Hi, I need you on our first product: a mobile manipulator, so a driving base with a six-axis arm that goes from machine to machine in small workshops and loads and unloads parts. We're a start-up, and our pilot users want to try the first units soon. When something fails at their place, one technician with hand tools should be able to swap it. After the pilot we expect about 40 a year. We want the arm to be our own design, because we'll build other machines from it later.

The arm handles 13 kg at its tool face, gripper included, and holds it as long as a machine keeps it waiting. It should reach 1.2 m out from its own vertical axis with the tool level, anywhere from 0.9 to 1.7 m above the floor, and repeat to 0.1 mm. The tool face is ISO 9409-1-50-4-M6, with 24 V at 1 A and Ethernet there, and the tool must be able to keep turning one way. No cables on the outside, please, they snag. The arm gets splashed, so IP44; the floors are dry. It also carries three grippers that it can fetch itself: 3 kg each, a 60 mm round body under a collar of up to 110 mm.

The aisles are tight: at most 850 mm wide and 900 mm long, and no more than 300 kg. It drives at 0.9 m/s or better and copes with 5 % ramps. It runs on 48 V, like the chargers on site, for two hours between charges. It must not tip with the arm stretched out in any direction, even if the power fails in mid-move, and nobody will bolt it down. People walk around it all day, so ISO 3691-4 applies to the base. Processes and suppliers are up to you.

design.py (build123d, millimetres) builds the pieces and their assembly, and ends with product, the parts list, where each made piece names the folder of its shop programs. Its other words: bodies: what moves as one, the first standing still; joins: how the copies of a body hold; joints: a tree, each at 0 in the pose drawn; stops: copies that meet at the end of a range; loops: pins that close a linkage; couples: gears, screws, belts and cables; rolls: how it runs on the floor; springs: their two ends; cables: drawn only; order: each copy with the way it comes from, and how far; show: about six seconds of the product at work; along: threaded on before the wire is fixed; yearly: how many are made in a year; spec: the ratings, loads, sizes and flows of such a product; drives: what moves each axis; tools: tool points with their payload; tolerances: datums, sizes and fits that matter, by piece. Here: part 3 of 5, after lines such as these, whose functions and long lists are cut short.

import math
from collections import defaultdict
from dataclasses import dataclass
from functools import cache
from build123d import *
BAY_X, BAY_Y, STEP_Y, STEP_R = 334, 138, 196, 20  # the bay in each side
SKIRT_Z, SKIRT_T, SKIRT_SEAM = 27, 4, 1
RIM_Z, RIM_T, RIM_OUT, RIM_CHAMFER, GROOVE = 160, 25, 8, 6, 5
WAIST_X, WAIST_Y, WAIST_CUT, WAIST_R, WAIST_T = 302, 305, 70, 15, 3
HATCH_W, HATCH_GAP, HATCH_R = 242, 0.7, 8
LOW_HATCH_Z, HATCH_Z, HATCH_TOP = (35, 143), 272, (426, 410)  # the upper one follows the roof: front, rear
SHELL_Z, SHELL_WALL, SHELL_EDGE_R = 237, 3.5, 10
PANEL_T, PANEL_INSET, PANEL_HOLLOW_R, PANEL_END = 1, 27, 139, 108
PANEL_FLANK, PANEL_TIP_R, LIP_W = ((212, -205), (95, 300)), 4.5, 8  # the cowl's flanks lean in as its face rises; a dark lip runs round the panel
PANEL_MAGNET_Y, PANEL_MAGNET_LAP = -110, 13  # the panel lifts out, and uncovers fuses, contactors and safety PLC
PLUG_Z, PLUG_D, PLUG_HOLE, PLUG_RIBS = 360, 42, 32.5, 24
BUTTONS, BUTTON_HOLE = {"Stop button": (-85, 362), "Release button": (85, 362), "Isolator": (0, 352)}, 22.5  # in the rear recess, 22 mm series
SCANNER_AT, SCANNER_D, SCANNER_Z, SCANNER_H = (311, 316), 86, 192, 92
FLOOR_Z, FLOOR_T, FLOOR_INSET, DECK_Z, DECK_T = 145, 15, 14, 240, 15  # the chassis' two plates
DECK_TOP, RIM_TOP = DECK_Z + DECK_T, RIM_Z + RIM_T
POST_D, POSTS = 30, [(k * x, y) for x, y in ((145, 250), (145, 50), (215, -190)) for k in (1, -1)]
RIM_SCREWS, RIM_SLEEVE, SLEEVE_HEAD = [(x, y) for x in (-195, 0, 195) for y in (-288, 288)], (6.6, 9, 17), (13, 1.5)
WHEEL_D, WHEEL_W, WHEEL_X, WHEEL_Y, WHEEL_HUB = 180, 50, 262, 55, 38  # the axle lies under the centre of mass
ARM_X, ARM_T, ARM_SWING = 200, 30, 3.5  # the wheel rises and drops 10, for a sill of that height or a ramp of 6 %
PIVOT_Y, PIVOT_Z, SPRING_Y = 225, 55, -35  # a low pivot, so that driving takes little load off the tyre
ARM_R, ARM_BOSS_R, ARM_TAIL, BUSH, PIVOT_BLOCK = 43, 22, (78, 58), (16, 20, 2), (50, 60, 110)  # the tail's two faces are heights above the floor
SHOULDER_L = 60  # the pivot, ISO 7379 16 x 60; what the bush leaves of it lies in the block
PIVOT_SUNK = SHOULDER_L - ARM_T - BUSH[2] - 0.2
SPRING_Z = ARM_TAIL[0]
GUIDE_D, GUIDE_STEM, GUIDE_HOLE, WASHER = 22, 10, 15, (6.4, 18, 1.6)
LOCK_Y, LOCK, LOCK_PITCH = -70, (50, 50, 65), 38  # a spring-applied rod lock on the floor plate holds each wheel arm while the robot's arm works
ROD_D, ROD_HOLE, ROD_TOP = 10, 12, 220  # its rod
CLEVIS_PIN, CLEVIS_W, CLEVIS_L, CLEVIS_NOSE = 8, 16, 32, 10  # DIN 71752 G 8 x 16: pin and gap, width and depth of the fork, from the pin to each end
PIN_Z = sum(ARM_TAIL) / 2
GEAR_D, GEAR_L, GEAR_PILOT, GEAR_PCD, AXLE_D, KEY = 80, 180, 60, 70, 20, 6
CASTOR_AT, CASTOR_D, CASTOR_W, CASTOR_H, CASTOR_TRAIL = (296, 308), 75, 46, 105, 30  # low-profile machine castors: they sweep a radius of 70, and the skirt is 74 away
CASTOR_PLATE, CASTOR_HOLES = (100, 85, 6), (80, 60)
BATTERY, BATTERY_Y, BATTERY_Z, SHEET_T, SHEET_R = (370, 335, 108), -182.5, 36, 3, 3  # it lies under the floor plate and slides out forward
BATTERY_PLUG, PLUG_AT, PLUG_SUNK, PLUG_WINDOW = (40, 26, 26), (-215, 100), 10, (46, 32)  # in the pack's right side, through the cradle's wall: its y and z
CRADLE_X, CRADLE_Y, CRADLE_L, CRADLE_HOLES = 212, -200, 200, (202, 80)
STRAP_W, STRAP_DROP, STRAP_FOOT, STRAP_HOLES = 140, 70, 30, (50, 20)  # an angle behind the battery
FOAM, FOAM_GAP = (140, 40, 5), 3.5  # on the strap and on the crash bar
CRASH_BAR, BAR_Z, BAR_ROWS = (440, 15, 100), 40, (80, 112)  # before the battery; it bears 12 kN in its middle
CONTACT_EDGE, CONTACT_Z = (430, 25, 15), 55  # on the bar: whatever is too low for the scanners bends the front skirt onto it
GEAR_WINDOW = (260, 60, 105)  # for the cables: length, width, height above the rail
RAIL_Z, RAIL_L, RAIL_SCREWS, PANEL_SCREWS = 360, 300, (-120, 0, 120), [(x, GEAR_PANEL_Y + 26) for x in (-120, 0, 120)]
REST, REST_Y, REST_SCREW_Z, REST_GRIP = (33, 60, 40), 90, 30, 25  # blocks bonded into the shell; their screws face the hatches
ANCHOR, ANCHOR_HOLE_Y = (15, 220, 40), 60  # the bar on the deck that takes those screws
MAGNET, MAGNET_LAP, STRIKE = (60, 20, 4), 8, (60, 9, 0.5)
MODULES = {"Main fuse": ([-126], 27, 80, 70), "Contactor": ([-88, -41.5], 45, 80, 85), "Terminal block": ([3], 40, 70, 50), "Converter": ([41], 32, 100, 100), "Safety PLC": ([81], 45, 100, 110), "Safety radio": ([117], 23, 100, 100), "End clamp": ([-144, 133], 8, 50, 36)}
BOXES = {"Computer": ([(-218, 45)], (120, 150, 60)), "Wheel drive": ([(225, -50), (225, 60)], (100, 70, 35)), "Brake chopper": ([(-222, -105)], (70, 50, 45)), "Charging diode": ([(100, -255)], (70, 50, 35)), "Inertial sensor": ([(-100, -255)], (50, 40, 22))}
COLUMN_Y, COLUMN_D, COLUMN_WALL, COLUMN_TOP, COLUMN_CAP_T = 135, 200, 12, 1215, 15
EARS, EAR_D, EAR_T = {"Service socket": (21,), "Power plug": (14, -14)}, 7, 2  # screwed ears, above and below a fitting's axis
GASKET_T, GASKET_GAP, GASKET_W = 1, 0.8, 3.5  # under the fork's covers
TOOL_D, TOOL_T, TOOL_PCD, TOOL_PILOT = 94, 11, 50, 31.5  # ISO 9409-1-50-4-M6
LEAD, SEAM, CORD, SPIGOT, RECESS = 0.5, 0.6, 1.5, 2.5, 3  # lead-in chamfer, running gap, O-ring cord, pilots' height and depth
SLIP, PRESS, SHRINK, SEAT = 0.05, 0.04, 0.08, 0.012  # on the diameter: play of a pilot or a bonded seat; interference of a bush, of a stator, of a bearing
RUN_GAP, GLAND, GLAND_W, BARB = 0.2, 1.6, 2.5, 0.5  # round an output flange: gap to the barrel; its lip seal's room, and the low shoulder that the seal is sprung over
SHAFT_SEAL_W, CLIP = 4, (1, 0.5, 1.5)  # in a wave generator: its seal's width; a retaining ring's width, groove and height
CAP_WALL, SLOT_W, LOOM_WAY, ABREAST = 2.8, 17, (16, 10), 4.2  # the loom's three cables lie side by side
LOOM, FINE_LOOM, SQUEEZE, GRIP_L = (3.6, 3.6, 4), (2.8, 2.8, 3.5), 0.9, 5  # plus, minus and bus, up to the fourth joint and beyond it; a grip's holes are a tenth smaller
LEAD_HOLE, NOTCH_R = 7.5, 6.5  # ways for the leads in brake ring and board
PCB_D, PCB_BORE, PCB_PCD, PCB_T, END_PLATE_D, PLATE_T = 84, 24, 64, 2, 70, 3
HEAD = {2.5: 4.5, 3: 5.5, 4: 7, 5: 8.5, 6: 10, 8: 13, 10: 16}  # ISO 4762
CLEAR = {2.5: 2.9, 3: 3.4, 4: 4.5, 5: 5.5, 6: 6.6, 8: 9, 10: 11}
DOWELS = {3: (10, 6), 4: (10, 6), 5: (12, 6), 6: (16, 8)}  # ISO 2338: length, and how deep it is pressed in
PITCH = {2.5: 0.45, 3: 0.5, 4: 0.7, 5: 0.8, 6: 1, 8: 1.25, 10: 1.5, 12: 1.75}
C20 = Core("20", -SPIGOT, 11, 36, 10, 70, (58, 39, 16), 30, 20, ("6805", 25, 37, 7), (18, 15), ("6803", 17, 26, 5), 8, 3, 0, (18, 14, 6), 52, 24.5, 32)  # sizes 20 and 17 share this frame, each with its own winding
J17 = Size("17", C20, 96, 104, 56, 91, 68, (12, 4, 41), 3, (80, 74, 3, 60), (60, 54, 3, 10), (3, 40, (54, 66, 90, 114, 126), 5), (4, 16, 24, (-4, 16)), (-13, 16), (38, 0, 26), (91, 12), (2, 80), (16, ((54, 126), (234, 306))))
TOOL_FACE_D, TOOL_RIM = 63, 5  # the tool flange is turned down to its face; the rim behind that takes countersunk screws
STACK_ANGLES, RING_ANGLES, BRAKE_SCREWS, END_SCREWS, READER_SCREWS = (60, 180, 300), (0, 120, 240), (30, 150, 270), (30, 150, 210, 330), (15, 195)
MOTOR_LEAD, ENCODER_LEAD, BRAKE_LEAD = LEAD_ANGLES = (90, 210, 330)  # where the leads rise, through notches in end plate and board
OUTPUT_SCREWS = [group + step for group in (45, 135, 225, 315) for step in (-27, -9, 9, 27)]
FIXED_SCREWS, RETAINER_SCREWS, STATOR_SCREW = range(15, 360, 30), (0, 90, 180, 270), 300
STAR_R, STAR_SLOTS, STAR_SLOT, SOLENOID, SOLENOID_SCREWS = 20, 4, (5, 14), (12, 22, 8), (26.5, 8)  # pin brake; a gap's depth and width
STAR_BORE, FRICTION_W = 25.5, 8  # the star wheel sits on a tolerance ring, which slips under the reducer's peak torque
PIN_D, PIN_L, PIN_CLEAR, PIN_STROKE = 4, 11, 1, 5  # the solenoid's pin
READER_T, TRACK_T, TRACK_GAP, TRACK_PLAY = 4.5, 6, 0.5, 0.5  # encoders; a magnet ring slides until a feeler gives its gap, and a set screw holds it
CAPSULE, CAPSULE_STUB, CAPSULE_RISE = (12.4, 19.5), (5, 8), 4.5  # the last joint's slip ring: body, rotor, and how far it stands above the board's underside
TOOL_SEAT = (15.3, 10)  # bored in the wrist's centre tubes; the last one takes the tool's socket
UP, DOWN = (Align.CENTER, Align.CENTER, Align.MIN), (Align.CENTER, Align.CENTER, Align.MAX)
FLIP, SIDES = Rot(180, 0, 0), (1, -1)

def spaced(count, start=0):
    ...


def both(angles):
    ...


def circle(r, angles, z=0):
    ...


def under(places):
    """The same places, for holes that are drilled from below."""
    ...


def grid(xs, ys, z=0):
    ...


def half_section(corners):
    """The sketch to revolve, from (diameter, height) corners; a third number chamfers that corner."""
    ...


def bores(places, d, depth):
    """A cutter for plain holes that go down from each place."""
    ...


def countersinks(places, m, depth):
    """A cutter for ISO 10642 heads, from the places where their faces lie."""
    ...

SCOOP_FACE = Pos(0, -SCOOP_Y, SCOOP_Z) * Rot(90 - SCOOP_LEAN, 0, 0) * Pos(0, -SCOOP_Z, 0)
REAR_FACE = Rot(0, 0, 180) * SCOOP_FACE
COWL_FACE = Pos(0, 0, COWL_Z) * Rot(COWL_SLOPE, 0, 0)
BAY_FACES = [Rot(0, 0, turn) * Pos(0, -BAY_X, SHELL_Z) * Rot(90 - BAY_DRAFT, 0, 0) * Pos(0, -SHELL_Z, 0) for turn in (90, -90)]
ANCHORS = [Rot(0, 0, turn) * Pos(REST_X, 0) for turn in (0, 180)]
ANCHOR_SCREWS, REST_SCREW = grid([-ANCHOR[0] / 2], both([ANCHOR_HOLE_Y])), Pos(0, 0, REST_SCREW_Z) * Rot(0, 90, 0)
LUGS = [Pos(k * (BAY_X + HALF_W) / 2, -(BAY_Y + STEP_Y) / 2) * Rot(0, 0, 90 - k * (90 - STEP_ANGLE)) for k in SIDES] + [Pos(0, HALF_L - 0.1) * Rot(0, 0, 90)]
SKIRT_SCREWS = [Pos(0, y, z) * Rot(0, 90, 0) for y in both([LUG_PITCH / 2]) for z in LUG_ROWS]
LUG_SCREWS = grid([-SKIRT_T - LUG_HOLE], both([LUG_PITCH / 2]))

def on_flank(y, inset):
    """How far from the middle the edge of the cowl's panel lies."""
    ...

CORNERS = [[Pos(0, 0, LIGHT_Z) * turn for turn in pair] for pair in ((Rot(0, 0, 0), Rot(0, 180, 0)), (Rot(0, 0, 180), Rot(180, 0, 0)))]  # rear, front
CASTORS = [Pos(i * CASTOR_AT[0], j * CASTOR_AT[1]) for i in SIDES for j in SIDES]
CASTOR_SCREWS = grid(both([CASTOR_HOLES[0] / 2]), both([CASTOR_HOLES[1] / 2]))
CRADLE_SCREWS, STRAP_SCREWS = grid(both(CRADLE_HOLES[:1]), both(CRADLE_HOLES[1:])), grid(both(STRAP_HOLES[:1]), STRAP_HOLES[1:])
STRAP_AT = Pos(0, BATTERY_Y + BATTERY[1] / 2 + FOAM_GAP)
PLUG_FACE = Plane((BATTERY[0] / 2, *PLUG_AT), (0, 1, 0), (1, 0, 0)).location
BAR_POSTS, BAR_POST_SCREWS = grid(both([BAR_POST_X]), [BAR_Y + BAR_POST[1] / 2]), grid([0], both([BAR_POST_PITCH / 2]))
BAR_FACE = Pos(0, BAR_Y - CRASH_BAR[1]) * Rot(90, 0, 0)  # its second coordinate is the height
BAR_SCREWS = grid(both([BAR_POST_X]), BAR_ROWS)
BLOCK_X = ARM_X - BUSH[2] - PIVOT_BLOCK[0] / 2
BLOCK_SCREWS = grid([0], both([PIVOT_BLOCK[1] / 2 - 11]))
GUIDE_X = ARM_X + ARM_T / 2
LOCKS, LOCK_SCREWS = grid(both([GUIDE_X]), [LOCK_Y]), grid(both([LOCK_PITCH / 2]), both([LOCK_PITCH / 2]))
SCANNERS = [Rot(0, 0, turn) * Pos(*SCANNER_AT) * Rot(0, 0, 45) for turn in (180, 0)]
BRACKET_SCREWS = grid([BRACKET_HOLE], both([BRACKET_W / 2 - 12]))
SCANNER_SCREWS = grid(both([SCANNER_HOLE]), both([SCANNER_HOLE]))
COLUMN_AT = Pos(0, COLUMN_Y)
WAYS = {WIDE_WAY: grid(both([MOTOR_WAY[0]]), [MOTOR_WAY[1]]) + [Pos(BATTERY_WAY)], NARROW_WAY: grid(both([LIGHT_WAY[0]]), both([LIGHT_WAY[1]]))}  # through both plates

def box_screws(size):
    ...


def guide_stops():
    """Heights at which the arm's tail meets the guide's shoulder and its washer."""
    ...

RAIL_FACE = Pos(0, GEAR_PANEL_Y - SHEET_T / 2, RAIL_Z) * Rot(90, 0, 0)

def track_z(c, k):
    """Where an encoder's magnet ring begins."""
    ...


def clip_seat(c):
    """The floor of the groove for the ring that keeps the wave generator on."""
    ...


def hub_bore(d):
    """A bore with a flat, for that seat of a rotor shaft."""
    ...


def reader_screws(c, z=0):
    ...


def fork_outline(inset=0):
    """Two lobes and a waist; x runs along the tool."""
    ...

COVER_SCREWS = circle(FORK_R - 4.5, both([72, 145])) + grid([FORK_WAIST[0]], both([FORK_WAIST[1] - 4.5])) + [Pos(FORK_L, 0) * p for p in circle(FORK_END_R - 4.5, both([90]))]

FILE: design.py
def make_fork_gasket():
    with BuildPart() as gasket:
        with BuildSketch():
            add(fork_outline())
            add(fork_outline(GASKET_W), mode=Mode.SUBTRACT)
            with Locations(COVER_SCREWS):
                Circle(4.3)
        extrude(amount=GASKET_T)
        with Locations(COVER_SCREWS):
            Hole(CLEAR[3] / 2)
    return gasket.part


def make_tool_flange():
    """It lies on the last output at z = 0; its face is ISO 9409-1-50-4-M6."""
    t, (_, m, r) = TOOL_T, J17.bolts
    with BuildPart() as flange:
        revolve(half_section([(TOOL_PILOT, RECESS), (J17.pilot, RECESS), (J17.pilot, 0, LEAD), (TOOL_D, 0, LEAD), (TOOL_D, TOOL_RIM, LEAD), (TOOL_FACE_D, TOOL_RIM), (TOOL_FACE_D, t, LEAD), (TOOL_PILOT, t, LEAD)]), Axis.Z)
        add(countersinks(circle(r, J17.bolt_angles, TOOL_RIM), m, TOOL_RIM + 2), mode=Mode.SUBTRACT)
        add(bores(under(circle(r, [-90])), J17.dowel + SLIP, 7), mode=Mode.SUBTRACT)
        add(bores(circle(TOOL_PCD / 2, spaced(4, 45) + [0], t), 6, t), mode=Mode.SUBTRACT)  # four M6, and the dowel hole on x
    return flange.part


# ================================================================ bought parts
EDGE = 0.3  # broken edges, which clear the radius in a turned corner
KEYS = {2.5: 2, 3: 2.5, 4: 3, 5: 4, 6: 5, 8: 6, 10: 8}


def revolved(corners):
    with BuildPart() as part:
        revolve(half_section(corners), Axis.Z)
    return part.part


def make_ring(bore, d, height, z=0, edge=()):
    return revolved([(bore, z, *edge), (d, z, *edge), (d, z + height, *edge), (bore, z + height, *edge)])


def make_screw(m, length):
    """ISO 4762."""
    with BuildPart() as screw:
        revolve(half_section([(0, -length), (m, -length, min(0.12 * m, 0.6)), (m, 0), (HEAD[m], 0), (HEAD[m], m, 0.1 * m), (0, m)]), Axis.Z)
        with BuildSketch(Plane.XY.offset(m)):
            RegularPolygon(KEYS[m] / 2, 6, major_radius=False)
        extrude(amount=-0.55 * m, mode=Mode.SUBTRACT)
    return screw.part


def make_flat_screw(m, length):
    """ISO 10642."""
    with BuildPart() as screw:
        revolve(half_section([(0, -length), (m, -length, 0.1 * m), (m, -0.62 * m), (2.24 * m, 0), (0, 0)]), Axis.Z)
        with BuildSketch():
            RegularPolygon(m / 3, 6, major_radius=False)
        extrude(amount=-0.44 * m, mode=Mode.SUBTRACT)
    return screw.part


def make_set_screw(m, length):
    """ISO 4026."""
    with BuildPart() as screw:
        revolve(half_section([(0, -length), (m, -length, 0.12 * m), (m, 0), (0, 0)]), Axis.Z)
        with BuildSketch():
            RegularPolygon(m / 4, 6, major_radius=False)
        extrude(amount=-0.58 * m, mode=Mode.SUBTRACT)
    return screw.part


def make_cone_screw(m, length):
    """ISO 4027."""
    with BuildPart() as screw:
        revolve(half_section([(0, -length), (m / 4, -length), (m, 3 * m / 8 - length), (m, 0, 0.1 * m), (0, 0)]), Axis.Z)
        with BuildSketch():
            RegularPolygon(m / 4, 6, major_radius=False)
        extrude(amount=-0.58 * m, mode=Mode.SUBTRACT)
    return screw.part


def make_lock_nut(m):
    """ISO 10511."""
    flats, hexagon, height = {4: (7, 3.2, 5), 6: (10, 5.2, 7)}[m]
    with BuildPart() as nut:
        with BuildSketch():
            RegularPolygon(flats / 2, 6, major_radius=False)
        extrude(amount=hexagon)
        revolve(half_section([(0, hexagon), (flats - 0.4, hexagon), (flats - 0.4, height, 0.5), (0, height)]), Axis.Z)
        Hole(m / 2)
    return nut.part


def make_grommet(d, wall):
    """Pushed into a hole of that size; its flange lies on z = 0."""
    return revolved([(d - 4, 2, 1), (d + 5, 2, 1), (d + 5, 0), (d + 0.2, 0), (d + 0.2, -wall - 2, 0.8), (d - 4, -wall - 2, 0.8)])


def make_edge_trim():
    """Lines the gear panel's window."""
    with BuildPart() as trim:
        for grow, depth in ((0.2, -SHEET_T - 2), (6, 2)):
            with BuildSketch():
                SlotOverall(GEAR_WINDOW[0] + grow, GEAR_WINDOW[1] + grow)
                SlotOverall(GEAR_WINDOW[0] - 4, GEAR_WINDOW[1] - 4, mode=Mode.SUBTRACT)
            extrude(amount=depth)
    return trim.part


def grip_blank(hole):
    """Pushed into a hole of that size; its flange lies on z = 0."""
    return revolved([(0, -GRIP_L), (hole + 0.2, -GRIP_L, 1), (hole + 0.2, 0), (hole + 2, 0), (hole + 2, 1.5), (0, 1.5)])


def make_loom_grip(hole, loom):
    """It squeezes each cable. One sits in the drive board and one in the centre tube's mouth, so the loom twists only between them."""
    with BuildPart() as grip:
        add(grip_blank(hole))
        for strand, d in enumerate(loom, -1):
            with Locations((0, strand * ABREAST)):
                Hole(SQUEEZE * d / 2)
    return grip.part


def make_capsule_grip():
    """In the last drive board's bore: it holds the slip ring."""
    with BuildPart() as grip:
        add(grip_blank(PCB_BORE))
        Hole(CAPSULE[0] / 2 - 0.1)
    return grip.part


def make_lead_sleeve(c):
    return make_ring(LEAD_HOLE - 1, LEAD_HOLE - SLIP, c.ring_t + RECESS)


def make_tool_socket():
    """Pressed into the last centre tube; it stays under the tool flange's pilot."""
    d, depth = TOOL_SEAT[0] + SHRINK, TOOL_SEAT[1]
    return revolved([(0, -6), (9, -6), (9, 1.5), (d + 3, 1.5, LEAD), (d + 3, 0), (d, 0), (d, -depth, LEAD), (0, -depth)])


def make_slip_ring():
    """The capsule's body; its top lies on z = 0."""
    (d, length), stub = CAPSULE, CAPSULE_STUB[0]
    return revolved([(0, 0), (d, 0, EDGE), (d, -length, LEAD), (stub + 0.1, -length), (stub + 0.1, -length / 2), (0, -length / 2)])


def make_slip_ring_rotor():
    (d, out), length = CAPSULE_STUB, CAPSULE[1]
    return revolved([(0, -length - out), (d, -length - out, LEAD), (d, -length / 2 - 0.1), (0, -length / 2 - 0.1)])


def make_rotor_bush():
    """In the centre tube: it turns the slip ring's rotor."""
    return make_ring(CAPSULE_STUB[0] - 0.2, C20.tube[1] + 0.2, CAPSULE_STUB[1] - 2, -CAPSULE[1] - CAPSULE_STUB[1], [EDGE])


def make_lip_seal(bore, d, width):
    """A U whose open side looks up, toward the grease; its lips are drawn into what they press on."""
    wall = (d - bore) / 3
    return revolved([(bore, 0), (d - 0.2, 0), (d + 0.2, width), (d - wall, width), (d - wall, width / 2), (bore + wall, width / 2), (bore + wall, width), (bore - 0.2, width)])


def output_seal(s):
    return s.mouth - 2 * GLAND, s.mouth, GLAND_W - 0.2


def shaft_seal(c):
    return c.tube[0], c.seal_d, SHAFT_SEAL_W


def make_retaining_ring(c):
    with BuildPart() as ring:
        add(make_ring(clip_seat(c), c.bearing[1] - 2 + 2 * CLIP[2], CLIP[0] - SLIP))
        with Locations((clip_seat(c) / 2, 0)):  # its gap lies over the shaft's flat
            Box(4 * CLIP[2], 3, 2 * CLIP[0], mode=Mode.SUBTRACT)
    return ring.part


def make_friction_ring():
    """The room that it takes as fitted."""
    return make_ring(C20.bearing[1] - 1 - SLIP - PRESS, STAR_BORE + PRESS, FRICTION_W, 0, [0.2])


def make_foam_strip():
    with BuildPart() as foam:
        Box(*FOAM, align=UP)
    return foam.part


def make_rim_sleeve():
    (bore, d, length), (head, t) = RIM_SLEEVE, SLEEVE_HEAD
    return revolved([(bore, 0), (d, 0, EDGE), (d, length), (head, length), (head, length + t), (bore, length + t)])


def make_wave_spring(d, height):
    """The room that it takes as fitted, behind a bearing of that diameter."""
    return make_ring(d - 5, d - 0.4, height)


def make_dowel(d):
    """ISO 2338."""
    return revolved([(0, 0), (d, 0, d / 10), (d, DOWELS[d][0], d / 10), (0, DOWELS[d][0])])


def pillar_depth(m, length):
    return min(length - 1, 2.5 * m)


def make_pillar(m, length):
    """A hexagon spacer with a stud below and a tapped hole above."""
    with BuildPart() as pillar:
        with BuildSketch():
            RegularPolygon(HEAD[m] / 2, 6, major_radius=False)
        extrude(amount=length)
        Cylinder(m / 2, 2 * m, align=DOWN)
        add(bores([Pos(0, 0, length)], m, pillar_depth(m, length)), mode=Mode.SUBTRACT)
    return pillar.part


def make_o_ring(bore):
    with BuildPart() as ring:
        Torus((bore + CORD) / 2, CORD / 2)
    return ring.part


def make_bearing_ring(bore, d, width, outer):
    play = 0.1 * outer
    seat, race, groove = d if outer else bore, bore + 0.32 * (d - bore) + play, bore + 0.2 * (d - bore) + play
    low, high = (width / 2 + k * (width / 8 - play / 2) for k in (-1, 1))
    return revolved([(seat, 0, EDGE), (race, 0), (race, low), (groove, low), (groove, high), (race, high), (race, width), (seat, width, EDGE)])


def reducer_levels(s):
    """Front of the fixed ring, and back of the output ring."""
    c = s.core
    return c.flange_z + s.output[3], c.flange_z + round(0.7 * (c.carrier_z - c.flange_z))


def make_flexspline(s):
    """The reducer's fixed part: flexspline and the outer race of the crossed-roller bearing."""
    (front, back), (d, pcd, m, pilot), z = reducer_levels(s), s.fixed, s.core.carrier_z
    with BuildPart() as ring:
        revolve(half_section([(s.output[0] + 0.1, front), (d, front), (d, z), (pilot, z, EDGE), (pilot, z - SPIGOT), (s.tooth_d, z - SPIGOT), (s.tooth_d, back + 0.1), (s.output[0] + 0.1, back + 0.1)]), Axis.Z)
        add(bores(circle(pcd / 2, FIXED_SCREWS, z), CLEAR[m], z - front), mode=Mode.SUBTRACT)
    return ring.part


def make_circular_spline(s):
    """The reducer's output: circular spline and inner race."""
    (d, pcd, m, _), bore, z = s.output, s.tooth_d, s.core.flange_z
    with BuildPart() as ring:
        add(make_ring(bore, d, reducer_levels(s)[1] - z, z, [EDGE]))
        add(bores(under(circle(pcd / 2, OUTPUT_SCREWS, z)), m, 2.5 * m), mode=Mode.SUBTRACT)
    return ring.part


def make_wave_generator(s):
    c, b = s.core, s.core.bearing[1]
    (z, floor), d, end, recess = c.generator_z, s.tooth_d - 0.2, c.bearing_z[0], c.seal_d
    with BuildPart() as generator:
        revolve(half_section([(b - 3.2, floor), (recess, floor), (recess, z, LEAD), (d, z), (d, c.carrier_z - 4), (b + 3.5, c.carrier_z - 4), (b + 3.5, end), (b - 3.2, end, 0.9)]), Axis.Z)
        extrude(hub_bore(b - 2), amount=end, mode=Mode.SUBTRACT)
    return generator.part


def make_stator(c):
    """Laminations, with 7 of winding at each end."""
    (d, bore, stack), z = c.stator, c.stack_z
    return revolved([(bore, z), (bore + 2, z), (bore + 2, z - 7, 1.5), (d - 4, z - 7, 1.5), (d - 4, z), (d, z, EDGE), (d, z + stack), (d - 4, z + stack), (d - 4, z + stack + 7, 1.5), (bore + 2, z + stack + 7, 1.5), (bore + 2, z + stack), (bore, z + stack)])


def make_rotor(c):
    return make_ring(c.rotor_seat, c.stator[1] - 1, c.stator[2] + 2, c.stack_z - 1, [EDGE])


def brake_height(c):
    return c.pillars[0] - 15


def make_brake(c):
    """Coil, springs, armature and plate of a spring-applied brake."""
    z, bore, disc, top = c.ring_z, c.bearing[1] + 8, c.brake_d - 16, c.ring_z + brake_height(c)
    with BuildPart() as brake:
        revolve(half_section([(bore, z), (c.brake_d, z), (c.brake_d, top, 1), (bore, top), (bore, z + 6.1), (disc, z + 6.1), (disc, z + 2.9), (bore, z + 2.9)]), Axis.Z)
        add(bores(circle(c.brake_d / 2 - 4, BRAKE_SCREWS, top), CLEAR[3], top - z), mode=Mode.SUBTRACT)
        add(bores(circle(c.lead_r + 1.5, [MOTOR_LEAD], top), 9, top - z), mode=Mode.SUBTRACT)
    return brake.part


def make_brake_disc(c):
    b, (z, end), disc = c.bearing[1], c.hub_z, c.brake_d - 17
    with BuildPart() as hub:
        revolve(half_section([(b - 2.2, z, 0.9), (b + 3.5, z), (b + 3.5, c.ring_z + 3), (disc, c.ring_z + 3), (disc, c.ring_z + 6), (b + 7, c.ring_z + 6), (b + 7, end), (b - 2.2, end)]), Axis.Z)
        extrude(hub_bore(b - 1), amount=c.end_z, mode=Mode.SUBTRACT)
    return hub.part


PIN_TIP = Pos(STAR_R + PIN_CLEAR, 0, SOLENOID[2] / 2) * Rot(0, -90, 0)  # with current on, and the pin drawn back


def make_solenoid_pin():
    return revolved([(0, -PIN_L), (PIN_D, -PIN_L), (PIN_D, 0, LEAD), (0, 0)])


def make_solenoid():
    with BuildPart() as solenoid:
        with Locations((STAR_R + 1.5, 0)):
            Box(*SOLENOID, align=(Align.MIN, Align.CENTER, Align.MIN))
        add(bores([PIN_TIP], PIN_D + 0.1, PIN_L), mode=Mode.SUBTRACT)
        with Locations(grid([SOLENOID_SCREWS[0]], both([SOLENOID_SCREWS[1]]))):
            Hole(CLEAR[2.5] / 2)
    return solenoid.part


def make_reader(c):
    """It hangs under an encoder plate, which lies on z = 0."""
    with BuildPart() as reader:
        add(make_ring(c.tube_bearing[1] + 6, c.encoder_d, READER_T, -READER_T))
        with Locations(reader_screws(c)):
            Hole(2.5 / 2)
    return reader.part


def track_screw(c, k):
    """Where the head of a magnet ring's set screw lies, with its tip on the rotor shaft (0) or the centre tube (1)."""
    return Pos((c.bearing[1] - 2 - SLIP, c.tube[0])[k] / 2 + 5, 0, track_z(c, k) + TRACK_T / 2) * Rot(0, 90, 0)


def make_track(c, k):
    with BuildPart() as track:
        add(make_ring((c.bearing[1] - 2, c.tube[0] + SLIP)[k], c.encoder_d - 10, TRACK_T, track_z(c, k), [EDGE]))
        add(bores([track_screw(c, k) * Pos(0, 0, 8)], 3, 14), mode=Mode.SUBTRACT)
    return track.part


def make_gearmotor():
    """Its flange lies on z = 0, and the shaft points up."""
    with BuildPart() as motor:
        revolve(half_section([(0, -GEAR_L), (GEAR_D - 6, -GEAR_L, 3), (GEAR_D - 6, -70), (GEAR_D, -70), (GEAR_D, 0, 1), (GEAR_PILOT - SLIP, 0), (GEAR_PILOT - SLIP, 20, 1), (28.1, 20), (28.1, -20), (0, -20)]), Axis.Z)
        add(bores(circle(GEAR_PCD / 2, spaced(4, 45)), 6, 14), mode=Mode.SUBTRACT)
    return motor.part


AXLE_SHOULDER = WHEEL_X - WHEEL_W / 2 - ARM_X
AXLE_END = AXLE_SHOULDER + WHEEL_HUB - 0.5


def make_axle():
    with BuildPart() as axle:
        revolve(half_section([(0, -19.9), (28, -19.9), (28, AXLE_SHOULDER), (AXLE_D - 0.02, AXLE_SHOULDER), (AXLE_D - 0.02, AXLE_END, LEAD), (0, AXLE_END)]), Axis.Z)
        with Locations((AXLE_D / 2, 0, AXLE_SHOULDER + 4)):  # DIN 6885 key
            Box(5, KEY, WHEEL_HUB - 8, align=UP)
        add(bores([Pos(0, 0, AXLE_END)], 8, 20), mode=Mode.SUBTRACT)
    return axle.part


def make_drive_wheel():
    z, rim = AXLE_SHOULDER, WHEEL_D - 44
    with BuildPart() as wheel:
        revolve(half_section([(AXLE_D, z), (50, z), (50, z + 15), (rim, z + 15), (rim, z), (WHEEL_D, z, 3), (WHEEL_D, z + WHEEL_W, 3), (rim, z + WHEEL_W), (rim, z + 30), (50, z + 30), (50, z + WHEEL_HUB), (AXLE_D, z + WHEEL_HUB)]), Axis.Z)
        with Locations((AXLE_D / 2, 0, z)):
            Box(5.6, KEY + 0.03, WHEEL_HUB, align=UP, mode=Mode.SUBTRACT)
    return wheel.part


def make_bush():
    bore, d, flange = BUSH
    return revolved([(bore + 0.04, -flange), (d + 6, -flange), (d + 6, 0), (d + PRESS, 0), (d + PRESS, ARM_T, LEAD), (bore + 0.04, ARM_T)])


SHOULDER_SCREWS = {8: (6, 11, 13, 5.5), 16: (12, 18, 24, 11)}  # by the shoulder: thread, its length, the head and its height


def make_shoulder_screw(d, length):
    """ISO 7379."""
    m, tip, head, height = SHOULDER_SCREWS[d]
    with BuildPart() as screw:
        revolve(half_section([(0, -length - tip), (m, -length - tip, m / 12), (m, -length), (d - 0.02, -length), (d - 0.02, 0), (head, 0), (head, height, d / 16), (0, height)]), Axis.Z)
        with BuildSketch(Plane.XY.offset(height)):
            RegularPolygon(d / 4, 6, major_radius=False)
        extrude(amount=-0.55 * height, mode=Mode.SUBTRACT)
    return screw.part


def make_wheel_lock():
    """Springs clamp its rod, and a coil frees it."""
    with BuildPart() as lock:
        Box(*LOCK, align=UP)
        chamfer(lock.edges().filter_by(Axis.Z), 2)
        Hole((ROD_D + SLIP) / 2)
        add(bores(under(LOCK_SCREWS), 5, 13), mode=Mode.SUBTRACT)
    return lock.part


def make_lock_rod():
    """Its shoulder lies on z = 0."""
    top = ROD_TOP - PIN_Z - CLEVIS_L
    return revolved([(0, -12), (CLEVIS_PIN, -12, LEAD), (CLEVIS_PIN, 0), (ROD_D, 0), (ROD_D, top, LEAD), (0, top)])


def make_clevis():
    """About its pin, which lies along x."""
    with BuildPart() as clevis:
        with Locations((0, 0, -CLEVIS_NOSE)):
            Box(CLEVIS_W, CLEVIS_W, CLEVIS_NOSE + CLEVIS_W + 4, align=UP)
        Cylinder(CLEVIS_W / 2 - 1, CLEVIS_L, align=UP)
        Box(CLEVIS_PIN + 0.3, CLEVIS_W, 2 * CLEVIS_W, mode=Mode.SUBTRACT)
        Cylinder((CLEVIS_PIN + 0.02) / 2, CLEVIS_W, rotation=(0, 90, 0), mode=Mode.SUBTRACT)
        add(bores([Pos(0, 0, CLEVIS_L)], CLEVIS_PIN, CLEVIS_L - CLEVIS_W), mode=Mode.SUBTRACT)
    return clevis.part


def make_castor_plate():
    with BuildPart() as plate:
        with BuildSketch(Plane.XY.offset(CASTOR_H)):
            RectangleRounded(*CASTOR_PLATE[:2], 10)
        extrude(amount=-CASTOR_PLATE[2])
        revolve(half_section([(d, CASTOR_H - z) for d, z in ((0, 0), (64, 0), (64, 11), (20, 11), (20, 19), (34, 19), (34, 21), (0, 21))]), Axis.Z)
        with Locations(CASTOR_SCREWS):
            Hole(CLEAR[8] / 2, DECK_Z)
    return plate.part


def make_castor_fork():
    axle, top = (CASTOR_TRAIL, CASTOR_D / 2), CASTOR_H - 11.05
    with BuildPart() as fork:
        with BuildSketch(Plane.YZ):
            Polygon((-24, top), (-24, top - 12), (axle[0] - 12, axle[1] - 10), (axle[0] + 12, axle[1] - 10), (axle[0] + 12, axle[1] + 14), (28, top), align=None)
        extrude(amount=CASTOR_W / 2 + 6, both=True)
        with Locations((0, 0, top - 7.9)):
            Box(CASTOR_W + 4, 200, 200, align=DOWN, mode=Mode.SUBTRACT)
        add(bores([Pos(0, 0, top)], 20.1, 8), mode=Mode.SUBTRACT)
        with Locations(Pos(0, *axle) * Rot(0, 90, 0)):
            Cylinder(6, CASTOR_W + 18)
    return fork.part


def make_castor_wheel():
    tread, hub = CASTOR_W / 2, CASTOR_W / 2 + 1.8
    return revolved([(12.1, -hub), (30, -hub), (30, -tread), (CASTOR_D, -tread, 4), (CASTOR_D, tread, 4), (30, tread), (30, hub), (12.1, hub)])


def make_battery():
    with BuildPart() as battery:
        Box(*BATTERY, align=UP)
        fillet(battery.edges(), 6)
        with BuildSketch(Plane(Pos(0, -BATTERY_Y, -BATTERY_Z) * PLUG_FACE)):
            SlotOverall(*BATTERY_PLUG[:2])
        extrude(amount=-PLUG_SUNK, mode=Mode.SUBTRACT)
    return battery.part


def make_battery_plug():
    with BuildPart() as plug:
        with BuildSketch(Plane.XY.offset(-PLUG_SUNK)):
            SlotOverall(*(size + PRESS for size in BATTERY_PLUG[:2]))
        extrude(amount=PLUG_SUNK + BATTERY_PLUG[2])
    return plug.part


def make_contact_edge():
    with BuildPart() as edge:
        Box(*CONTACT_EDGE, align=UP)
        fillet(edge.edges().filter_by(Axis.X).group_by(Axis.Z)[-1], 10)
    return edge.part


def make_scanner():
    """It hangs head down: cap with its seam, conical window, body."""
    d, h = SCANNER_D, SCANNER_H
    with BuildPart() as scanner:
        revolve(half_section([(0, 0), (d, 0, 5), (d, 13), (d - 1.6, 13), (d - 1.6, 14), (d, 14), (d, 19, 2), (d - 5, 19), (d - 22, 48), (d - 2, 48), (d - 2, h, 2), (0, h)]), Axis.Z)
        add(bores([Pos(0, 0, h) * p for p in SCANNER_SCREWS], 5, 10), mode=Mode.SUBTRACT)
    return scanner.part


def make_rail():
    """EN 60715, 35 x 7.5."""
    half = [(12.5, 1), (12.5, 7.5), (17.5, 7.5), (17.5, 6.5), (13.5, 6.5), (13.5, 0)]
    with BuildPart() as rail:
        with BuildSketch(Plane.YZ):
            Polygon(*half[::-1], *[(-y, z) for y, z in half], align=None)
        extrude(amount=RAIL_L / 2, both=True)
        with Locations(grid(RAIL_SCREWS, [0])):
            Hole(CLEAR[4] / 2)
    return rail.part


def make_module(name):
    """A case whose foot clips over the DIN rail's lips."""
    _, width, height, depth = MODULES[name]
    with BuildPart() as module:
        with Locations((0, 0, 4)):
            Box(width, height, depth - 4, align=UP)
        chamfer(module.faces().sort_by(Axis.Z)[-1].edges().filter_by(Axis.X), 10)
        with BuildSketch(Plane.YZ):
            half = [(18.5, 4), (16.9, 6.2), (16.9, 6.5), (17.5, 6.5), (17.5, 7.5)]
            Polygon(*half, *[(-y, z) for y, z in half[::-1]], align=None)
        extrude(amount=width, both=True, mode=Mode.SUBTRACT)
    return module.part


def make_box(name):
    """A case with two screw lugs."""
    length, width, height = size = BOXES[name][1]
    with BuildPart() as box:
        Box(length, width, height, align=UP)
        fillet(box.edges().filter_by(Axis.Z), 4)
        Box(length - 20, width + 28, 3, align=UP)
        with Locations(box_screws(size)):
            Hole(CLEAR[4] / 2)
    return box.part


# What stands before the panel as (diameter, height) corners; thread; its length behind the face; the nut's diameter, if it has one.
PANEL_PARTS = {
    "Charging plug": ([(PLUG_D + 10, 0), (PLUG_D + 10, 10, 1.5), (PLUG_D, 10), (PLUG_D, 12), (PLUG_D - 4, 12), (PLUG_D - 4, 28, 1.5), (0, 28)], 32, 30, 42),
    "Stop button": ([(30, 0), (30, 10), (22, 10), (22, 18), (40, 18), (40, 30, 5), (0, 30)], 22, 40, 30),
    "Release button": ([(30, 0), (30, 12, 1), (24, 12), (24, 9), (0, 9)], 22, 40, 30),
    "Isolator": ([(48, 0), (48, 6, 1), (30, 6), (28, 26, 2), (0, 26)], 22, 45, 30),
    "Earth socket": ([(17, 0), (17, 1.5, 0.5), (8, 1.5), (8, 5, 0.5), (4, 5), (4, 1), (0, 1)], 8, 16, 13),
    "Service socket": ([(33, 0), (33, 3, 1), (26, 3), (26, 9, 1), (0, 9)], 22, 22, 28),
    "Power plug": ([(24, 0), (24, EAR_T), (20, EAR_T), (20, 22, 1), (16, 22), (16, 6), (0, 6)], 16, 20, 0),
}


def make_panel_part(name):
    front, thread, length, _ = PANEL_PARTS[name]
    face = front[-1][1]
    with BuildPart() as part:
        revolve(half_section([(0, -length), (thread, -length, LEAD), (thread, 0), *front]), Axis.Z)
        for ear in EARS.get(name, ()):
            with BuildSketch():
                SlotCenterPoint((0, 0.8 * ear), (0, ear), EAR_D)
                with Locations((0, ear)):
                    Circle(CLEAR[3] / 2, mode=Mode.SUBTRACT)
            extrude(amount=EAR_T)
        if name == "Service socket":  # its mouth
            with Locations((0, 0, face)):
                Box(9, 15, face - 1, align=DOWN, mode=Mode.SUBTRACT)
        if name == "Charging plug":  # a ribbed collar, four guide grooves and two pins
            with PolarLocations(front[0][0] / 2, PLUG_RIBS):
                Box(2, 3, face, align=UP, mode=Mode.SUBTRACT)
            with Locations((0, 0, face)), PolarLocations(PLUG_D / 2 - 2, 4):
                Box(5, 6, 15, align=DOWN, mode=Mode.SUBTRACT)
            with Locations(grid((-9.5, 9.5), [0], face)):
                Cylinder(2.4, 20, align=UP)
    return part.part


def make_panel_nut(name):
    _, thread, _, d = PANEL_PARTS[name]
    with BuildPart() as nut:
        with BuildSketch():
            RegularPolygon(d / 2, 6 if thread < 10 else 12)
        extrude(amount=-4)
        Hole(thread / 2)
    return nut.part


def make_strike():
    with BuildPart() as strike:
        Box(*STRIKE, align=DOWN)
    return strike.part


def make_magnet():
    with BuildPart() as magnet:
        Box(*MAGNET, align=UP)
    return magnet.part


# ================================================================ where each copy lies, what holds it, and how it goes in
PLACES, BODIES, PIECES = defaultdict(list), defaultdict(list), {}
JOINS, JOINTS, STOPS, LOOPS, COUPLES, SPRINGS, DRIVES, WHEELS, CABLES, ORDER = [], [], [], [], [], [], [], [], [], []
ALLOY, HARD_ALLOY = "aluminium 6061-T6", "aluminium 7075-T6"
STEEL, SHAFT_STEEL, CASE_STEEL = "mild steel S235", "steel C45", "case-hardening steel 16MnCr5"
SILVER, BLACK, FRAME_GREY = "aluminium", "#2b2b2c paint", "dark grey paint"
WHITE, GREY, DARK = "#f4f4f5 plastic", "#62686b plastic", "#4d4f50 plastic"
HERE = Pos()


def xyz(vector):
    return [round(v, 3) + 0 for v in Vector(vector)]


def point(frame, *local):
    return xyz((frame * Pos(*local)).position)


def axis_of(frame):
    return xyz(Plane(frame).z_dir)


def made(name, material, finish):
    PIECES[name] = {"folder": name.lower().replace(" ", "_"), "material": material, "finish": finish}
    return name


def bought(name, sold_as, grams=None, finish="steel", material="steel", threads=()):
    PIECES[name] = {"bought": sold_as, **({"grams": grams, "finish": finish, "material": material} if grams else {}), **({"threads": list(threads)} if threads else {})}
    return name

def thread(at, d, depth, male=False, pitch=None):
    """It runs down from a place."""
    return {"male": male, "d": d, "pitch": pitch or PITCH[d], "from": point(at, 0, 0, 0), "to": point(at, 0, 0, -depth)}


def place(name, body, *places):
    """Returns the copies' names."""
    names = [f"{name}-{len(PLACES[name]) + k + 1}" for k in range(len(places))]
    PLACES[name] += places
    BODIES[body] += names
    return names


def put(steps, names, toward=HERE, travel=30):
    """The next step: the copies come in from the side to which that frame's z points."""
    steps.append({"put": names, **({"from": axis_of(toward), "travel": round(travel)} if steps else {})})
    return names[0]


def fit(steps, name, body, at, toward=None, travel=30, join=()):
    """One copy in one step; join is how it is held, and by what."""
    copy = put(steps, place(name, body, at), toward or at, travel)
    JOINS.extend([copy, other, join[0]] for other in join[1:])
    return copy


def put_group(steps, name, inner, toward=HERE, travel=30):
    steps.append({"group": name, "steps": inner})
    steps.append({"put": [f"@{name}"], **({"from": axis_of(toward), "travel": round(travel)} if any("put" in step for step in steps) else {})})


def screws(steps, body, frame, places, m, length, flat=False, travel=None):
    """All screws in metal go in with medium threadlocker."""
    name = bought(f"Flat screw M{m}x{length}", f"ISO10642 M{m}x{length}") if flat else bought(f"Screw M{m}x{length}", f"ISO4762 M{m}x{length}")
    put(steps, place(name, body, *[frame * p for p in places]), frame * places[0], travel or length + 2)


def dowel(steps, body, at, d, *hosts, depth=None):
    """Pressed into the face at that place."""
    length, usual = DOWELS[d]
    return fit(steps, bought(f"Dowel {d}x{length}", f"ISO2338 {d}x{length}"), body, at * Pos(0, 0, -(depth or usual)), travel=length + 2, join=("press", *hosts))


def pillars(steps, body, frame, places, m, length):
    ends = [thread(HERE, m, 2 * m, True), thread(Pos(0, 0, length), m, pillar_depth(m, length))]
    name = bought(f"Pillar M{m}x{length}", f"hexagon spacer M{m} x {length}, male-female", round(0.006 * HEAD[m] ** 2 * length, 1), "zinc steel", threads=ends)
    put(steps, place(name, body, *[frame * p for p in places]), frame, 2 * m + 2)


def o_ring(steps, body, at, bore, travel):
    fit(steps, bought(f"O-ring {bore}", f"ORING {bore}x{CORD}"), body, at, travel=travel)


def lip_seal(steps, body, at, size, toward, travel, join=(), compound="NBR"):
    bore, d, width = size
    sold_as = f"rotary lip seal {bore:g} x {d:g} x {width:g}, {compound}"
    fit(steps, bought(f"Lip seal {d:g}", sold_as, round(0.0008 * (d**2 - bore**2) * width, 1), "black rubber", "rubber"), body, at, toward, travel, join)


def bearing(steps, size, at, outer_body, inner_body, travel):
    """Returns its outer and its inner ring."""
    code, bore, d, width = size
    stock = code in ("6803", "6805")
    sold_as, grams = f"BEARING {code}" if stock else f"sealed ball bearing {bore} x {d} x {width}" + f", {code}" * code.isdigit(), None if stock else round(0.0022 * (d**2 - bore**2) * width)
    rings = [place(bought(f"Bearing {code} {ring}", sold_as, grams), body, at)[0] for ring, body in (("outer", outer_body), ("inner", inner_body))]
    put(steps, rings, at, travel)
    return rings


def grommets(steps, host, frame, ways):
    for d, places in ways.items():
        for at in places:
            fit(steps, bought(f"Grommet {d}", f"EPDM grommet for a hole of {d}", round(d / 5), "black rubber", "rubber"), "base", frame * at, travel=20, join=("press", host))


def hinge(name, on, moves, at, **more):
    JOINTS.append({"name": name, "type": "hinge", "on": on, "moves": moves, "at": point(at, 0, 0, 0), "axis": axis_of(at), **more})


def panel_part(steps, name, sold_as, grams, finish, at, wall):
    """It goes through a wall, and its nut comes from behind."""
    _, d, length, _ = PANEL_PARTS[name]
    fit(steps, bought(name, sold_as, grams, finish, "PA6", [thread(HERE, d, length, True, 1)]), "base", at, travel=length + 5)
    nut = bought(f"{name} nut", f"panel nut M{d} x 1", round(d / 4), "zinc steel", threads=[thread(HERE, d, 4, pitch=1)])
    fit(steps, nut, "base", at * Pos(0, 0, -wall), at * FLIP, length + 2)


# ---------------------------------------------------------------- base
def shoulder_screw(name, d, length, grams):
    m, tip, _, _ = SHOULDER_SCREWS[d]
    return bought(name, f"shoulder screw ISO 7379, {d} x {length}, M{m}", grams, "blackened steel", threads=[thread(Pos(0, 0, -length), m, tip, True)])


def lay_lock(steps, rod, at):
    """Its rod hangs through the floor plate, and ends in a clevis for the wheel arm's tongue."""
    sold_as = f"spring-applied rod lock for a rod of {ROD_D}, holds 550 N, released by 24 V 12 W, with monitoring switch"
    unit = place(bought("Wheel lock", sold_as, 850, "black paint", "aluminium", [thread(p, 5, 13) for p in under(LOCK_SCREWS)]), "base", at * Pos(0, 0, FLOOR_Z + FLOOR_T))
    unit += place(bought("Lock rod", sold_as, 80, threads=[thread(HERE, CLEVIS_PIN, 12, True)]), rod, at * Pos(0, 0, PIN_Z + CLEVIS_L))
    put(steps, unit, HERE, 80)
    screws(steps, "base", at * Pos(0, 0, FLOOR_Z), under(LOCK_SCREWS), 5, 25)
    clevis = bought("Clevis", f"clevis DIN 71752 G {CLEVIS_PIN} x {CLEVIS_W}", 36, "zinc steel", threads=[thread(Pos(0, 0, CLEVIS_L), CLEVIS_PIN, CLEVIS_L - CLEVIS_W)])
    fit(steps, clevis, rod, at * Pos(0, 0, PIN_Z), FLIP, 15)
    stroke = round((PIVOT_Y - LOCK_Y) * math.tan(math.radians(ARM_SWING)))
    JOINTS.append({"name": rod, "type": "slide", "on": "base", "moves": rod, "at": point(at, 0, 0, FLOOR_Z), "axis": [0, 0, 1], "range": [-stroke, stroke], "holds_by": unit})


def lay_wheel(steps, k):
    side = "right" if k > 0 else "left"
    arm, wheel, rod, module = f"{side} wheel arm", f"{side} wheel", f"{side} lock rod", []
    axle, pivot = (Pos(k * ARM_X, y, z) * Rot(0, 90 * k, 0) for y, z in ((WHEEL_Y, WHEEL_D / 2), (PIVOT_Y, PIVOT_Z)))
    across, block, seat = Rot(0, 90, 0), Pos(k * BLOCK_X, PIVOT_Y, FLOOR_Z) * Rot(0, 0, 90 - 90 * k), Pos(k * GUIDE_X, SPRING_Y)
    gearmotor = "planetary servo gearmotor 48 V 400 W, 25:1, with brake 24 V and encoder"

    lever = fit(module, made("Wheel arm", ALLOY, SILVER), arm, Plane((k * GUIDE_X, WHEEL_Y, WHEEL_D / 2), (0, 1, 0), (1, 0, 0)).location)
    fit(module, bought("Pivot bush", "flanged bronze bush 16 x 20 x 32", 34, "bronze", "bronze"), arm, pivot, pivot * FLIP, 35, ("press", lever))
    motor = place(bought("Wheel gearmotor", gearmotor, 5200, "black paint", "aluminium", [thread(p, 6, 14) for p in circle(GEAR_PCD / 2, spaced(4, 45))]), arm, axle)
    motor += place(bought("Wheel axle", gearmotor, 400, threads=[thread(Pos(0, 0, AXLE_END), 8, 20)]), wheel, axle)
    put(module, motor, axle * FLIP, 80)
    screws(module, arm, axle, circle(GEAR_PCD / 2, spaced(4, 45), ARM_T), 6, 40)
    tyre = fit(module, bought("Drive wheel", "polyurethane drive wheel 180 x 50, keyed bore 20", 2900, "#3a3a3a rubber", "cast iron"), wheel, axle, travel=45)
    fit(module, bought("Axle washer", "washer ISO 7093 M8", 6, "zinc steel"), wheel, axle * Pos(0, 0, AXLE_SHOULDER + WHEEL_HUB))
    screws(module, wheel, axle, [Pos(0, 0, AXLE_SHOULDER + WHEEL_HUB + 2)], 8, 20)

    lay_lock(steps, rod, Pos(k * GUIDE_X, LOCK_Y))
    fit(steps, made("Pivot block", ALLOY, SILVER), "base", block, FLIP)
    screws(steps, "base", block * Pos(0, 0, FLOOR_T), BLOCK_SCREWS, 10, 30)
    guide = fit(steps, made("Spring guide", SHAFT_STEEL, "blackened steel"), "base", seat * Pos(0, 0, FLOOR_Z), FLIP)
    screws(steps, "base", seat, [Pos(0, 0, FLOOR_Z + FLOOR_T)], 8, 25)
    spring = fit(steps, made("Wheel spring", "spring steel", "zinc steel"), "base", seat * Pos(0, 0, SPRING_Z), FLIP, 90)
    put_group(steps, f"{side} wheel module", module, FLIP, 120)
    fit(steps, shoulder_screw("Pivot screw", BUSH[0], SHOULDER_L, 145), "base", pivot * Pos(0, 0, SHOULDER_L - PIVOT_SUNK - BUSH[2]), travel=80)
    end = seat * Pos(0, 0, round(guide_stops()[1], 1)) * FLIP
    washer = fit(steps, bought("Stop washer", "washer ISO 7093 M6", 3, "zinc steel"), "base", end)
    screws(steps, "base", end, [Pos(0, 0, WASHER[2])], 6, 10)
    pin = Pos(k * GUIDE_X, LOCK_Y, PIN_Z) * Rot(0, 90 * k, 0)
    fit(steps, shoulder_screw("Clevis pin", CLEVIS_PIN, CLEVIS_W, 13), rod, pin * Pos(0, 0, CLEVIS_W / 2))
    fit(steps, bought("Lock nut M6", "ISO7040 M6"), rod, pin * FLIP * Pos(0, 0, CLEVIS_W / 2), travel=12)

    hinge(arm, "base", arm, Pos(pivot.position) * across, range=[-ARM_SWING, ARM_SWING])  # the wheel rises over a sill and drops into a hollow
    hinge(wheel, arm, wheel, Pos(axle.position) * across)
    LOOPS.append({"between": [arm, rod], "type": "slot", "at": point(pin, 0, 0, 0), "axis": axis_of(across), "along": [0, 1, 0]})
    STOPS.extend({"joint": arm, "at": angle, "between": [lever, other]} for angle, other in ((-ARM_SWING, guide), (ARM_SWING, washer)))
    SPRINGS.append({"copy": spring, "from": ["base", point(seat, 0, 0, FLOOR_Z)], "to": [arm, point(seat, 0, 0, SPRING_Z)]})
    DRIVES.append({"joint": wheel, "by": motor, "rated": 30, "peak": 75, "speed": 640, "brake": True})
    WHEELS.append([wheel, tyre])


def lay_castor(steps, n, at):
    fork, wheel, sold_as = f"castor {n}", f"castor wheel {n}", f"low-profile swivel castor {CASTOR_D} x {CASTOR_W}, height {CASTOR_H}, offset {CASTOR_TRAIL}, 300 kg"
    axle = at * Pos(0, CASTOR_TRAIL, CASTOR_D / 2) * Rot(0, 90, 0)
    parts = place(bought("Castor plate", sold_as, 520, "zinc steel"), "base", at) + place(bought("Castor fork", sold_as, 380, "zinc steel"), fork, at)
    parts += place(bought("Castor wheel", sold_as, 280, "#3a3a3a rubber", "PA6"), wheel, axle)
    fit(steps, made("Castor pad", ALLOY, SILVER), "base", at * Pos(0, 0, CASTOR_H), FLIP)
    put(steps, parts, FLIP)
    screws(steps, "base", at * Pos(0, 0, CASTOR_H - CASTOR_PLATE[2]), under(CASTOR_SCREWS), 8, 60)
    hinge(fork, "base", fork, at * Pos(0, 0, CASTOR_H))
    hinge(wheel, fork, wheel, axle)
    WHEELS.append([wheel, parts[-1]])


def side_edges(height):
    """The two upright edges of a hatch's opening, with y toward the wall."""
    return [Pos(k * HATCH_W / 2, height) * Rot(0, 0, -90 * k) for k in SIDES]


def lay_hatch(steps, hatches, name, hatch, face, wall, edges, host, lap=MAGNET_LAP):
    """Two magnets, bonded behind the opening, hold it by its two steel strikes; a push at one end tips it off them."""
    group = []
    door = fit(group, name, "base", face * Pos(0, 0, STRIKE[2] - wall) * hatch)
    for edge in (face * Pos(0, 0, -wall) * p for p in edges):
        magnet = fit(steps, bought("Magnet", "ferrite block magnet 60 x 20 x 4", 23, "blackened steel", "ferrite"), "base", edge * Pos(0, MAGNET[1] / 2 - lap, -MAGNET[2]), face * FLIP, 30, ("glue", host))
        strike = fit(group, bought("Strike", "strike plate 60 x 9, self-adhesive", 1, "zinc steel"), "base", edge * Pos(0, -HATCH_GAP - STRIKE[1] / 2, STRIKE[2]), face * FLIP, 10, ("glue", door))
        JOINS.append([strike, magnet, "magnet"])
    hatches.append((f"{door} with strikes", group, face))
    return group, door


def lay_battery(steps):
    """It is pushed home against the foam on the rear strap, and the crash bar shuts it in."""
    ceiling, rear, front, pad_z = Pos(0, 0, FLOOR_Z - SHEET_T), [], [], FLOOR_Z - STRAP_DROP + FOAM[1] / 2
    foam = bought("Foam strip", "EPDM foam strip 140 x 40 x 5, self-adhesive", 4, "black rubber", "foam")
    fit(steps, made("Battery cradle", STEEL, FRAME_GREY), "base", Pos(0, CRADLE_Y), FLIP)
    screws(steps, "base", Pos(0, CRADLE_Y) * ceiling, under(CRADLE_SCREWS), 6, 12)
    strap = fit(rear, made("Battery strap", STEEL, FRAME_GREY), "base", STRAP_AT)
    fit(rear, foam, "base", STRAP_AT * Pos(0, 0, pad_z) * Rot(90, 0, 0), travel=10, join=("glue", strap))
    put_group(steps, "rear strap", rear, FLIP)
    screws(steps, "base", STRAP_AT * ceiling, under(STRAP_SCREWS), 6, 12)
    put(steps, place(made("Bar post", ALLOY, SILVER), "base", *[Pos(0, 0, FLOOR_Z) * post for post in BAR_POSTS]), FLIP)
    screws(steps, "base", Pos(0, 0, FLOOR_Z + FLOOR_T), [post * p for post in BAR_POSTS for p in BAR_POST_SCREWS], 10, 30, flat=True)
    sold_as = "LiFePO4 battery 48 V 40 Ah, IP65, with protection board, fuse, thermistor, shunt and state of charge over CAN"
    pack = fit(steps, bought("Battery", sold_as, 22000, "#23384f plastic", "ABS"), "base", Pos(0, BATTERY_Y, BATTERY_Z), Rot(90, 0, 0), BATTERY[1] + 40)
    fit(steps, bought("Battery plug", "keyed and latched plug, two poles 80 A and four data pins", 60, "#161616 plastic", "PA6"), "base", PLUG_FACE, travel=PLUG_SUNK + 5, join=("press", pack))
    bar = fit(front, made("Crash bar", STEEL, FRAME_GREY), "base", BAR_FACE)
    fit(front, foam, "base", BAR_FACE * Pos(0, pad_z, -CRASH_BAR[1]) * FLIP, travel=10, join=("glue", bar))
    edge = bought("Contact edge", "safety contact edge 25 x 15, 430 long, self-adhesive, with end resistor 8k2", 110, "black rubber", "rubber")
    fit(front, edge, "base", BAR_FACE * Pos(0, CONTACT_Z), travel=10, join=("glue", bar))
    put_group(steps, "crash bar", front, BAR_FACE)
    screws(steps, "base", BAR_FACE, BAR_SCREWS, 8, 30)


def lay_skirts(steps, hatches):
    """Each rises into the rim's groove, with its lights, and is screwed to the lugs."""
    for lug in LUGS:
        fit(steps, made("Skirt lug", STEEL, FRAME_GREY), "base", lug, FLIP)
        screws(steps, "base", lug * Pos(0, 0, FLOOR_Z - SHEET_T), under(LUG_SCREWS), 6, 12)
    for name, corners in zip(("Skirt", "Front skirt"), CORNERS):
        group = []
        skirt = fit(group, made(name, "ABS", GREY), "base", HERE)
        for corner in corners:
            outward = corner * Rot(0, 0, 45) * Rot(0, 90, 0)
            lens = fit(group, made("Light lens", "acrylic", "#19f0f0 plastic"), "base", corner, outward, 20, ("glue", skirt))
            fit(group, bought("Light tape", "RGB LED tape 24 V 5 W", 14, "white plastic", "PET"), "base", corner, outward * FLIP, 10, ("glue", lens))
        if name == "Skirt":
            for turn in (90, -90):
                face, middle = Rot(0, 0, turn) * Pos(0, -BAY_X) * Rot(90, 0, 0), sum(LOW_HATCH_Z) / 2
                lay_hatch(group, hatches, made("Low hatch", "ABS", GREY), Pos(0, middle), face, SKIRT_T, side_edges(middle), skirt)
        put_group(steps, f"{name.lower()} with lights", group, FLIP, RIM_Z + GROOVE)
    for lug in LUGS:
        screws(steps, "base", lug, SKIRT_SCREWS, 4, 10, flat=True)


def lay_chassis(steps, hatches):
    """Returns the deck plate."""
    top, apron = Pos(0, 0, FLOOR_Z + FLOOR_T), []
    grommets(steps, fit(steps, made("Floor plate", STEEL, FRAME_GREY), "base", Pos(0, 0, FLOOR_Z)), top, WAYS)
    put(steps, place(made("Deck post", ALLOY, SILVER), "base", *[top * Pos(p) for p in POSTS]))
    screws(steps, "base", Pos(0, 0, FLOOR_Z), under([Pos(p) for p in POSTS]), 10, 30, flat=True)
    for n, at in enumerate(CASTORS, 1):
        lay_castor(steps, n, at)
    for k in SIDES:
        lay_wheel(steps, k)
    lay_battery(steps)
    rim = fit(apron, made("Rim", "ABS", DARK), "base", Pos(0, 0, RIM_Z))
    for at in RIM_SCREWS:
        fit(apron, bought("Rim sleeve", "headed and knurled compression limiter for M6, 9 x 17", 5, "zinc steel"), "base", Pos(*at, RIM_Z), join=("press", rim))
    fit(apron, made("Waist", "ABS", DARK), "base", Pos(0, 0, RIM_TOP - GROOVE), travel=15, join=("glue", rim))
    put_group(steps, "apron", apron, HERE, 100)
    screws(steps, "base", Pos(0, 0, RIM_Z + RIM_SLEEVE[2] + SLEEVE_HEAD[1]), [Pos(p) for p in RIM_SCREWS], 6, 25)
    lay_skirts(steps, hatches)
    deck = fit(steps, made("Deck plate", STEEL, FRAME_GREY), "base", Pos(0, 0, DECK_Z))
    grommets(steps, deck, Pos(0, 0, DECK_TOP), WAYS)
    screws(steps, "base", Pos(0, 0, DECK_TOP), [Pos(p) for p in POSTS], 10, 30)
    return deck


def module_places(name):
    return [RAIL_FACE * Pos(x, 0) for x in MODULES[name][0]]


def lay_electrics(steps):
    units = {
        "Main fuse": ("fuse holder with fuse 63 A 80 V DC", 180, "#d8d8d4 plastic"),
        "Contactor": ("safety contactor 48 V DC 65 A, coil 24 V, with precharge", 620, "#55595c plastic"),
        "Terminal block": ("distribution block, two poles, 80 A, with branch fuses and a separate way with fuse 4 A", 220, "#8d9296 plastic"),
        "Converter": ("DC-DC converter 48 V to 24 V, 10 A, with input fuse", 620, "aluminium"),
        "Safety PLC": ("safety PLC 24 V with EtherCAT safety master", 380, "#e6c31c plastic"),
        "Safety radio": ("wireless safety link 24 V", 190, "#e6c31c plastic"),
        "End clamp": ("end clamp for DIN rail", 12, "#8d9296 plastic"),
        "Charging diode": ("charging diode 100 V 40 A in a heat sink, with fuse 40 A", 210, "aluminium"),
        "Computer": ("fanless industrial PC 24 V 60 W, with four Ethernet ports, CAN and WLAN", 1700, "#33373a paint"),
        "Inertial sensor": ("inertial sensor, six axes, USB 5 V", 60, "#e07818 paint"),
        "Wheel drive": ("EtherCAT servo drive 48 V, 10 A rated, 30 A peak, with safe torque-off; logic and brake on 24 V", 320, "#33373a paint"),
        "Brake chopper": ("brake chopper 60 V with resistor 100 W and thermal cut-out", 280, "aluminium"),
    }
    for name, unit in units.items():
        bought(name, *unit, "aluminium" if name in BOXES else "PC")
    deck, tapped_top = Pos(0, 0, DECK_TOP), [thread(Pos(0, 0, SCANNER_H) * p, 5, 10) for p in SCANNER_SCREWS]
    for n, at in enumerate(SCANNERS, 1):
        group = []
        fit(group, made("Scanner bracket", STEEL, FRAME_GREY), "base", at)
        fit(group, bought("Scanner", "safety laser scanner 275 deg, 24 V 4 W, with range data over Ethernet", 670, "#161616 plastic", "PC", tapped_top), "base", at * Pos(0, 0, SCANNER_Z), FLIP, 40)
        screws(group, "base", at * Pos(0, 0, SCANNER_Z + SCANNER_H + SHEET_T), SCANNER_SCREWS, 5, 10)
        put_group(steps, f"scanner {n}", group, HERE, 80)
        screws(steps, "base", at * deck * Pos(0, 0, SHEET_T), BRACKET_SCREWS, 6, 12)
    for name, (spots, size) in BOXES.items():
        put(steps, place(name, "base", *[deck * Pos(at) for at in spots]))
        screws(steps, "base", deck * Pos(0, 0, 3), [Pos(at) * p for at in spots for p in box_screws(size)], 4, 12)
    panel = fit(steps, made("Gear panel", STEEL, FRAME_GREY), "base", HERE)
    screws(steps, "base", deck * Pos(0, 0, SHEET_T), [Pos(p) for p in PANEL_SCREWS], 6, 12)
    fit(steps, bought("Edge trim", "EPDM edge trim for 3 mm sheet, 600 long", 18, "black rubber", "rubber"), "base", RAIL_FACE * Pos(0, GEAR_WINDOW[2]), travel=8, join=("press", panel))
    rail = fit(steps, bought("DIN rail", "DIN rail 35 x 7.5, EN 60715", 98, "zinc steel"), "base", RAIL_FACE)
    screws(steps, "base", RAIL_FACE, grid(RAIL_SCREWS, [0], 1), 4, 10)
    put(steps, place(bought("Lock nut", "ISO10511 M4"), "base", *[RAIL_FACE * p for p in under(grid(RAIL_SCREWS, [0], -SHEET_T))]), RAIL_FACE * FLIP, 10)
    for name in MODULES:
        for at in module_places(name):
            fit(steps, name, "base", at, travel=100, join=("snap", rail))


PEDESTAL_AT = COLUMN_AT * Pos(0, 0, COLUMN_TOP)
SWITCHES = {
    "Stop button": ("emergency stop button 22 mm, two NC contacts", 70, "#c0281e plastic"),
    "Release button": ("shrouded push button 22 mm, hold to run, two NO contacts", 45, "#e6c31c plastic"),
    "Isolator": ("isolator switch 63 A DC", 150, "#c0281e plastic"),
}


def lay_shell(steps, hatches):
    group, deck = [], Pos(0, 0, DECK_TOP)
    put(steps, place(made("Shell anchor", ALLOY, SILVER), "base", *[deck * at for at in ANCHORS]))
    screws(steps, "base", deck * Pos(0, 0, ANCHOR[2]), [at * p for at in ANCHORS for p in ANCHOR_SCREWS], 5, 50)
    shell = fit(group, made("Shell", "ABS", WHITE), "base", HERE)
    for face, hatch in zip(BAY_FACES, (HERE, Pos(0, 0, WAIST_T) * Rot(0, 180, 0))):
        lay_hatch(group, hatches, made("Hatch", "ABS", WHITE), hatch, face, SHELL_WALL, side_edges((HATCH_Z + HATCH_TOP[1]) / 2), shell)
    lean = math.degrees(math.atan(on_flank(0, 0) - on_flank(1, 0)))
    flanks = [Pos(k * on_flank(PANEL_MAGNET_Y, LIP_W / 2), PANEL_MAGNET_Y) * Rot(0, 0, k * (lean - 90)) for k in SIDES]
    lid, panel = lay_hatch(group, hatches, made("Cowl panel", "ABS", "#54595c plastic"), HERE, COWL_FACE, SHELL_WALL, flanks, shell, PANEL_MAGNET_LAP)
    fit(lid, made("Panel lip", "rubber", "#38393a rubber"), "base", COWL_FACE, travel=10, join=("glue", panel))
    rests = [[deck * at * Pos(0, y) for y in both([REST_Y])] for at in ANCHORS]
    for rest in rests[0] + rests[1]:
        fit(group, made("Shell rest", ALLOY, SILVER), "base", rest, rest * Rot(0, -90, 0), 15, ("glue", shell))
    fit(group, made("Plug panel", "ABS", GREY), "base", SCOOP_FACE, travel=70, join=("glue", shell))
    panel_part(group, "Charging plug", "charging inlet, two poles, 58 V 30 A, with a switch that the mating plug opens", 110, "#161616 plastic", SCOOP_FACE * Pos(0, PLUG_Z, PANEL_T), SHELL_WALL + PANEL_T)
    for name, at in BUTTONS.items():
        panel_part(group, name, *SWITCHES[name], REAR_FACE * Pos(at), SHELL_WALL)
    put_group(steps, "shell", group, HERE, COLUMN_TOP - SHELL_Z)
    for pair in rests:  # driven straight through the hatches' openings
        screws(steps, "base", HERE, [rest * Pos(REST_GRIP, 0) * REST_SCREW for rest in pair], 5, 35)
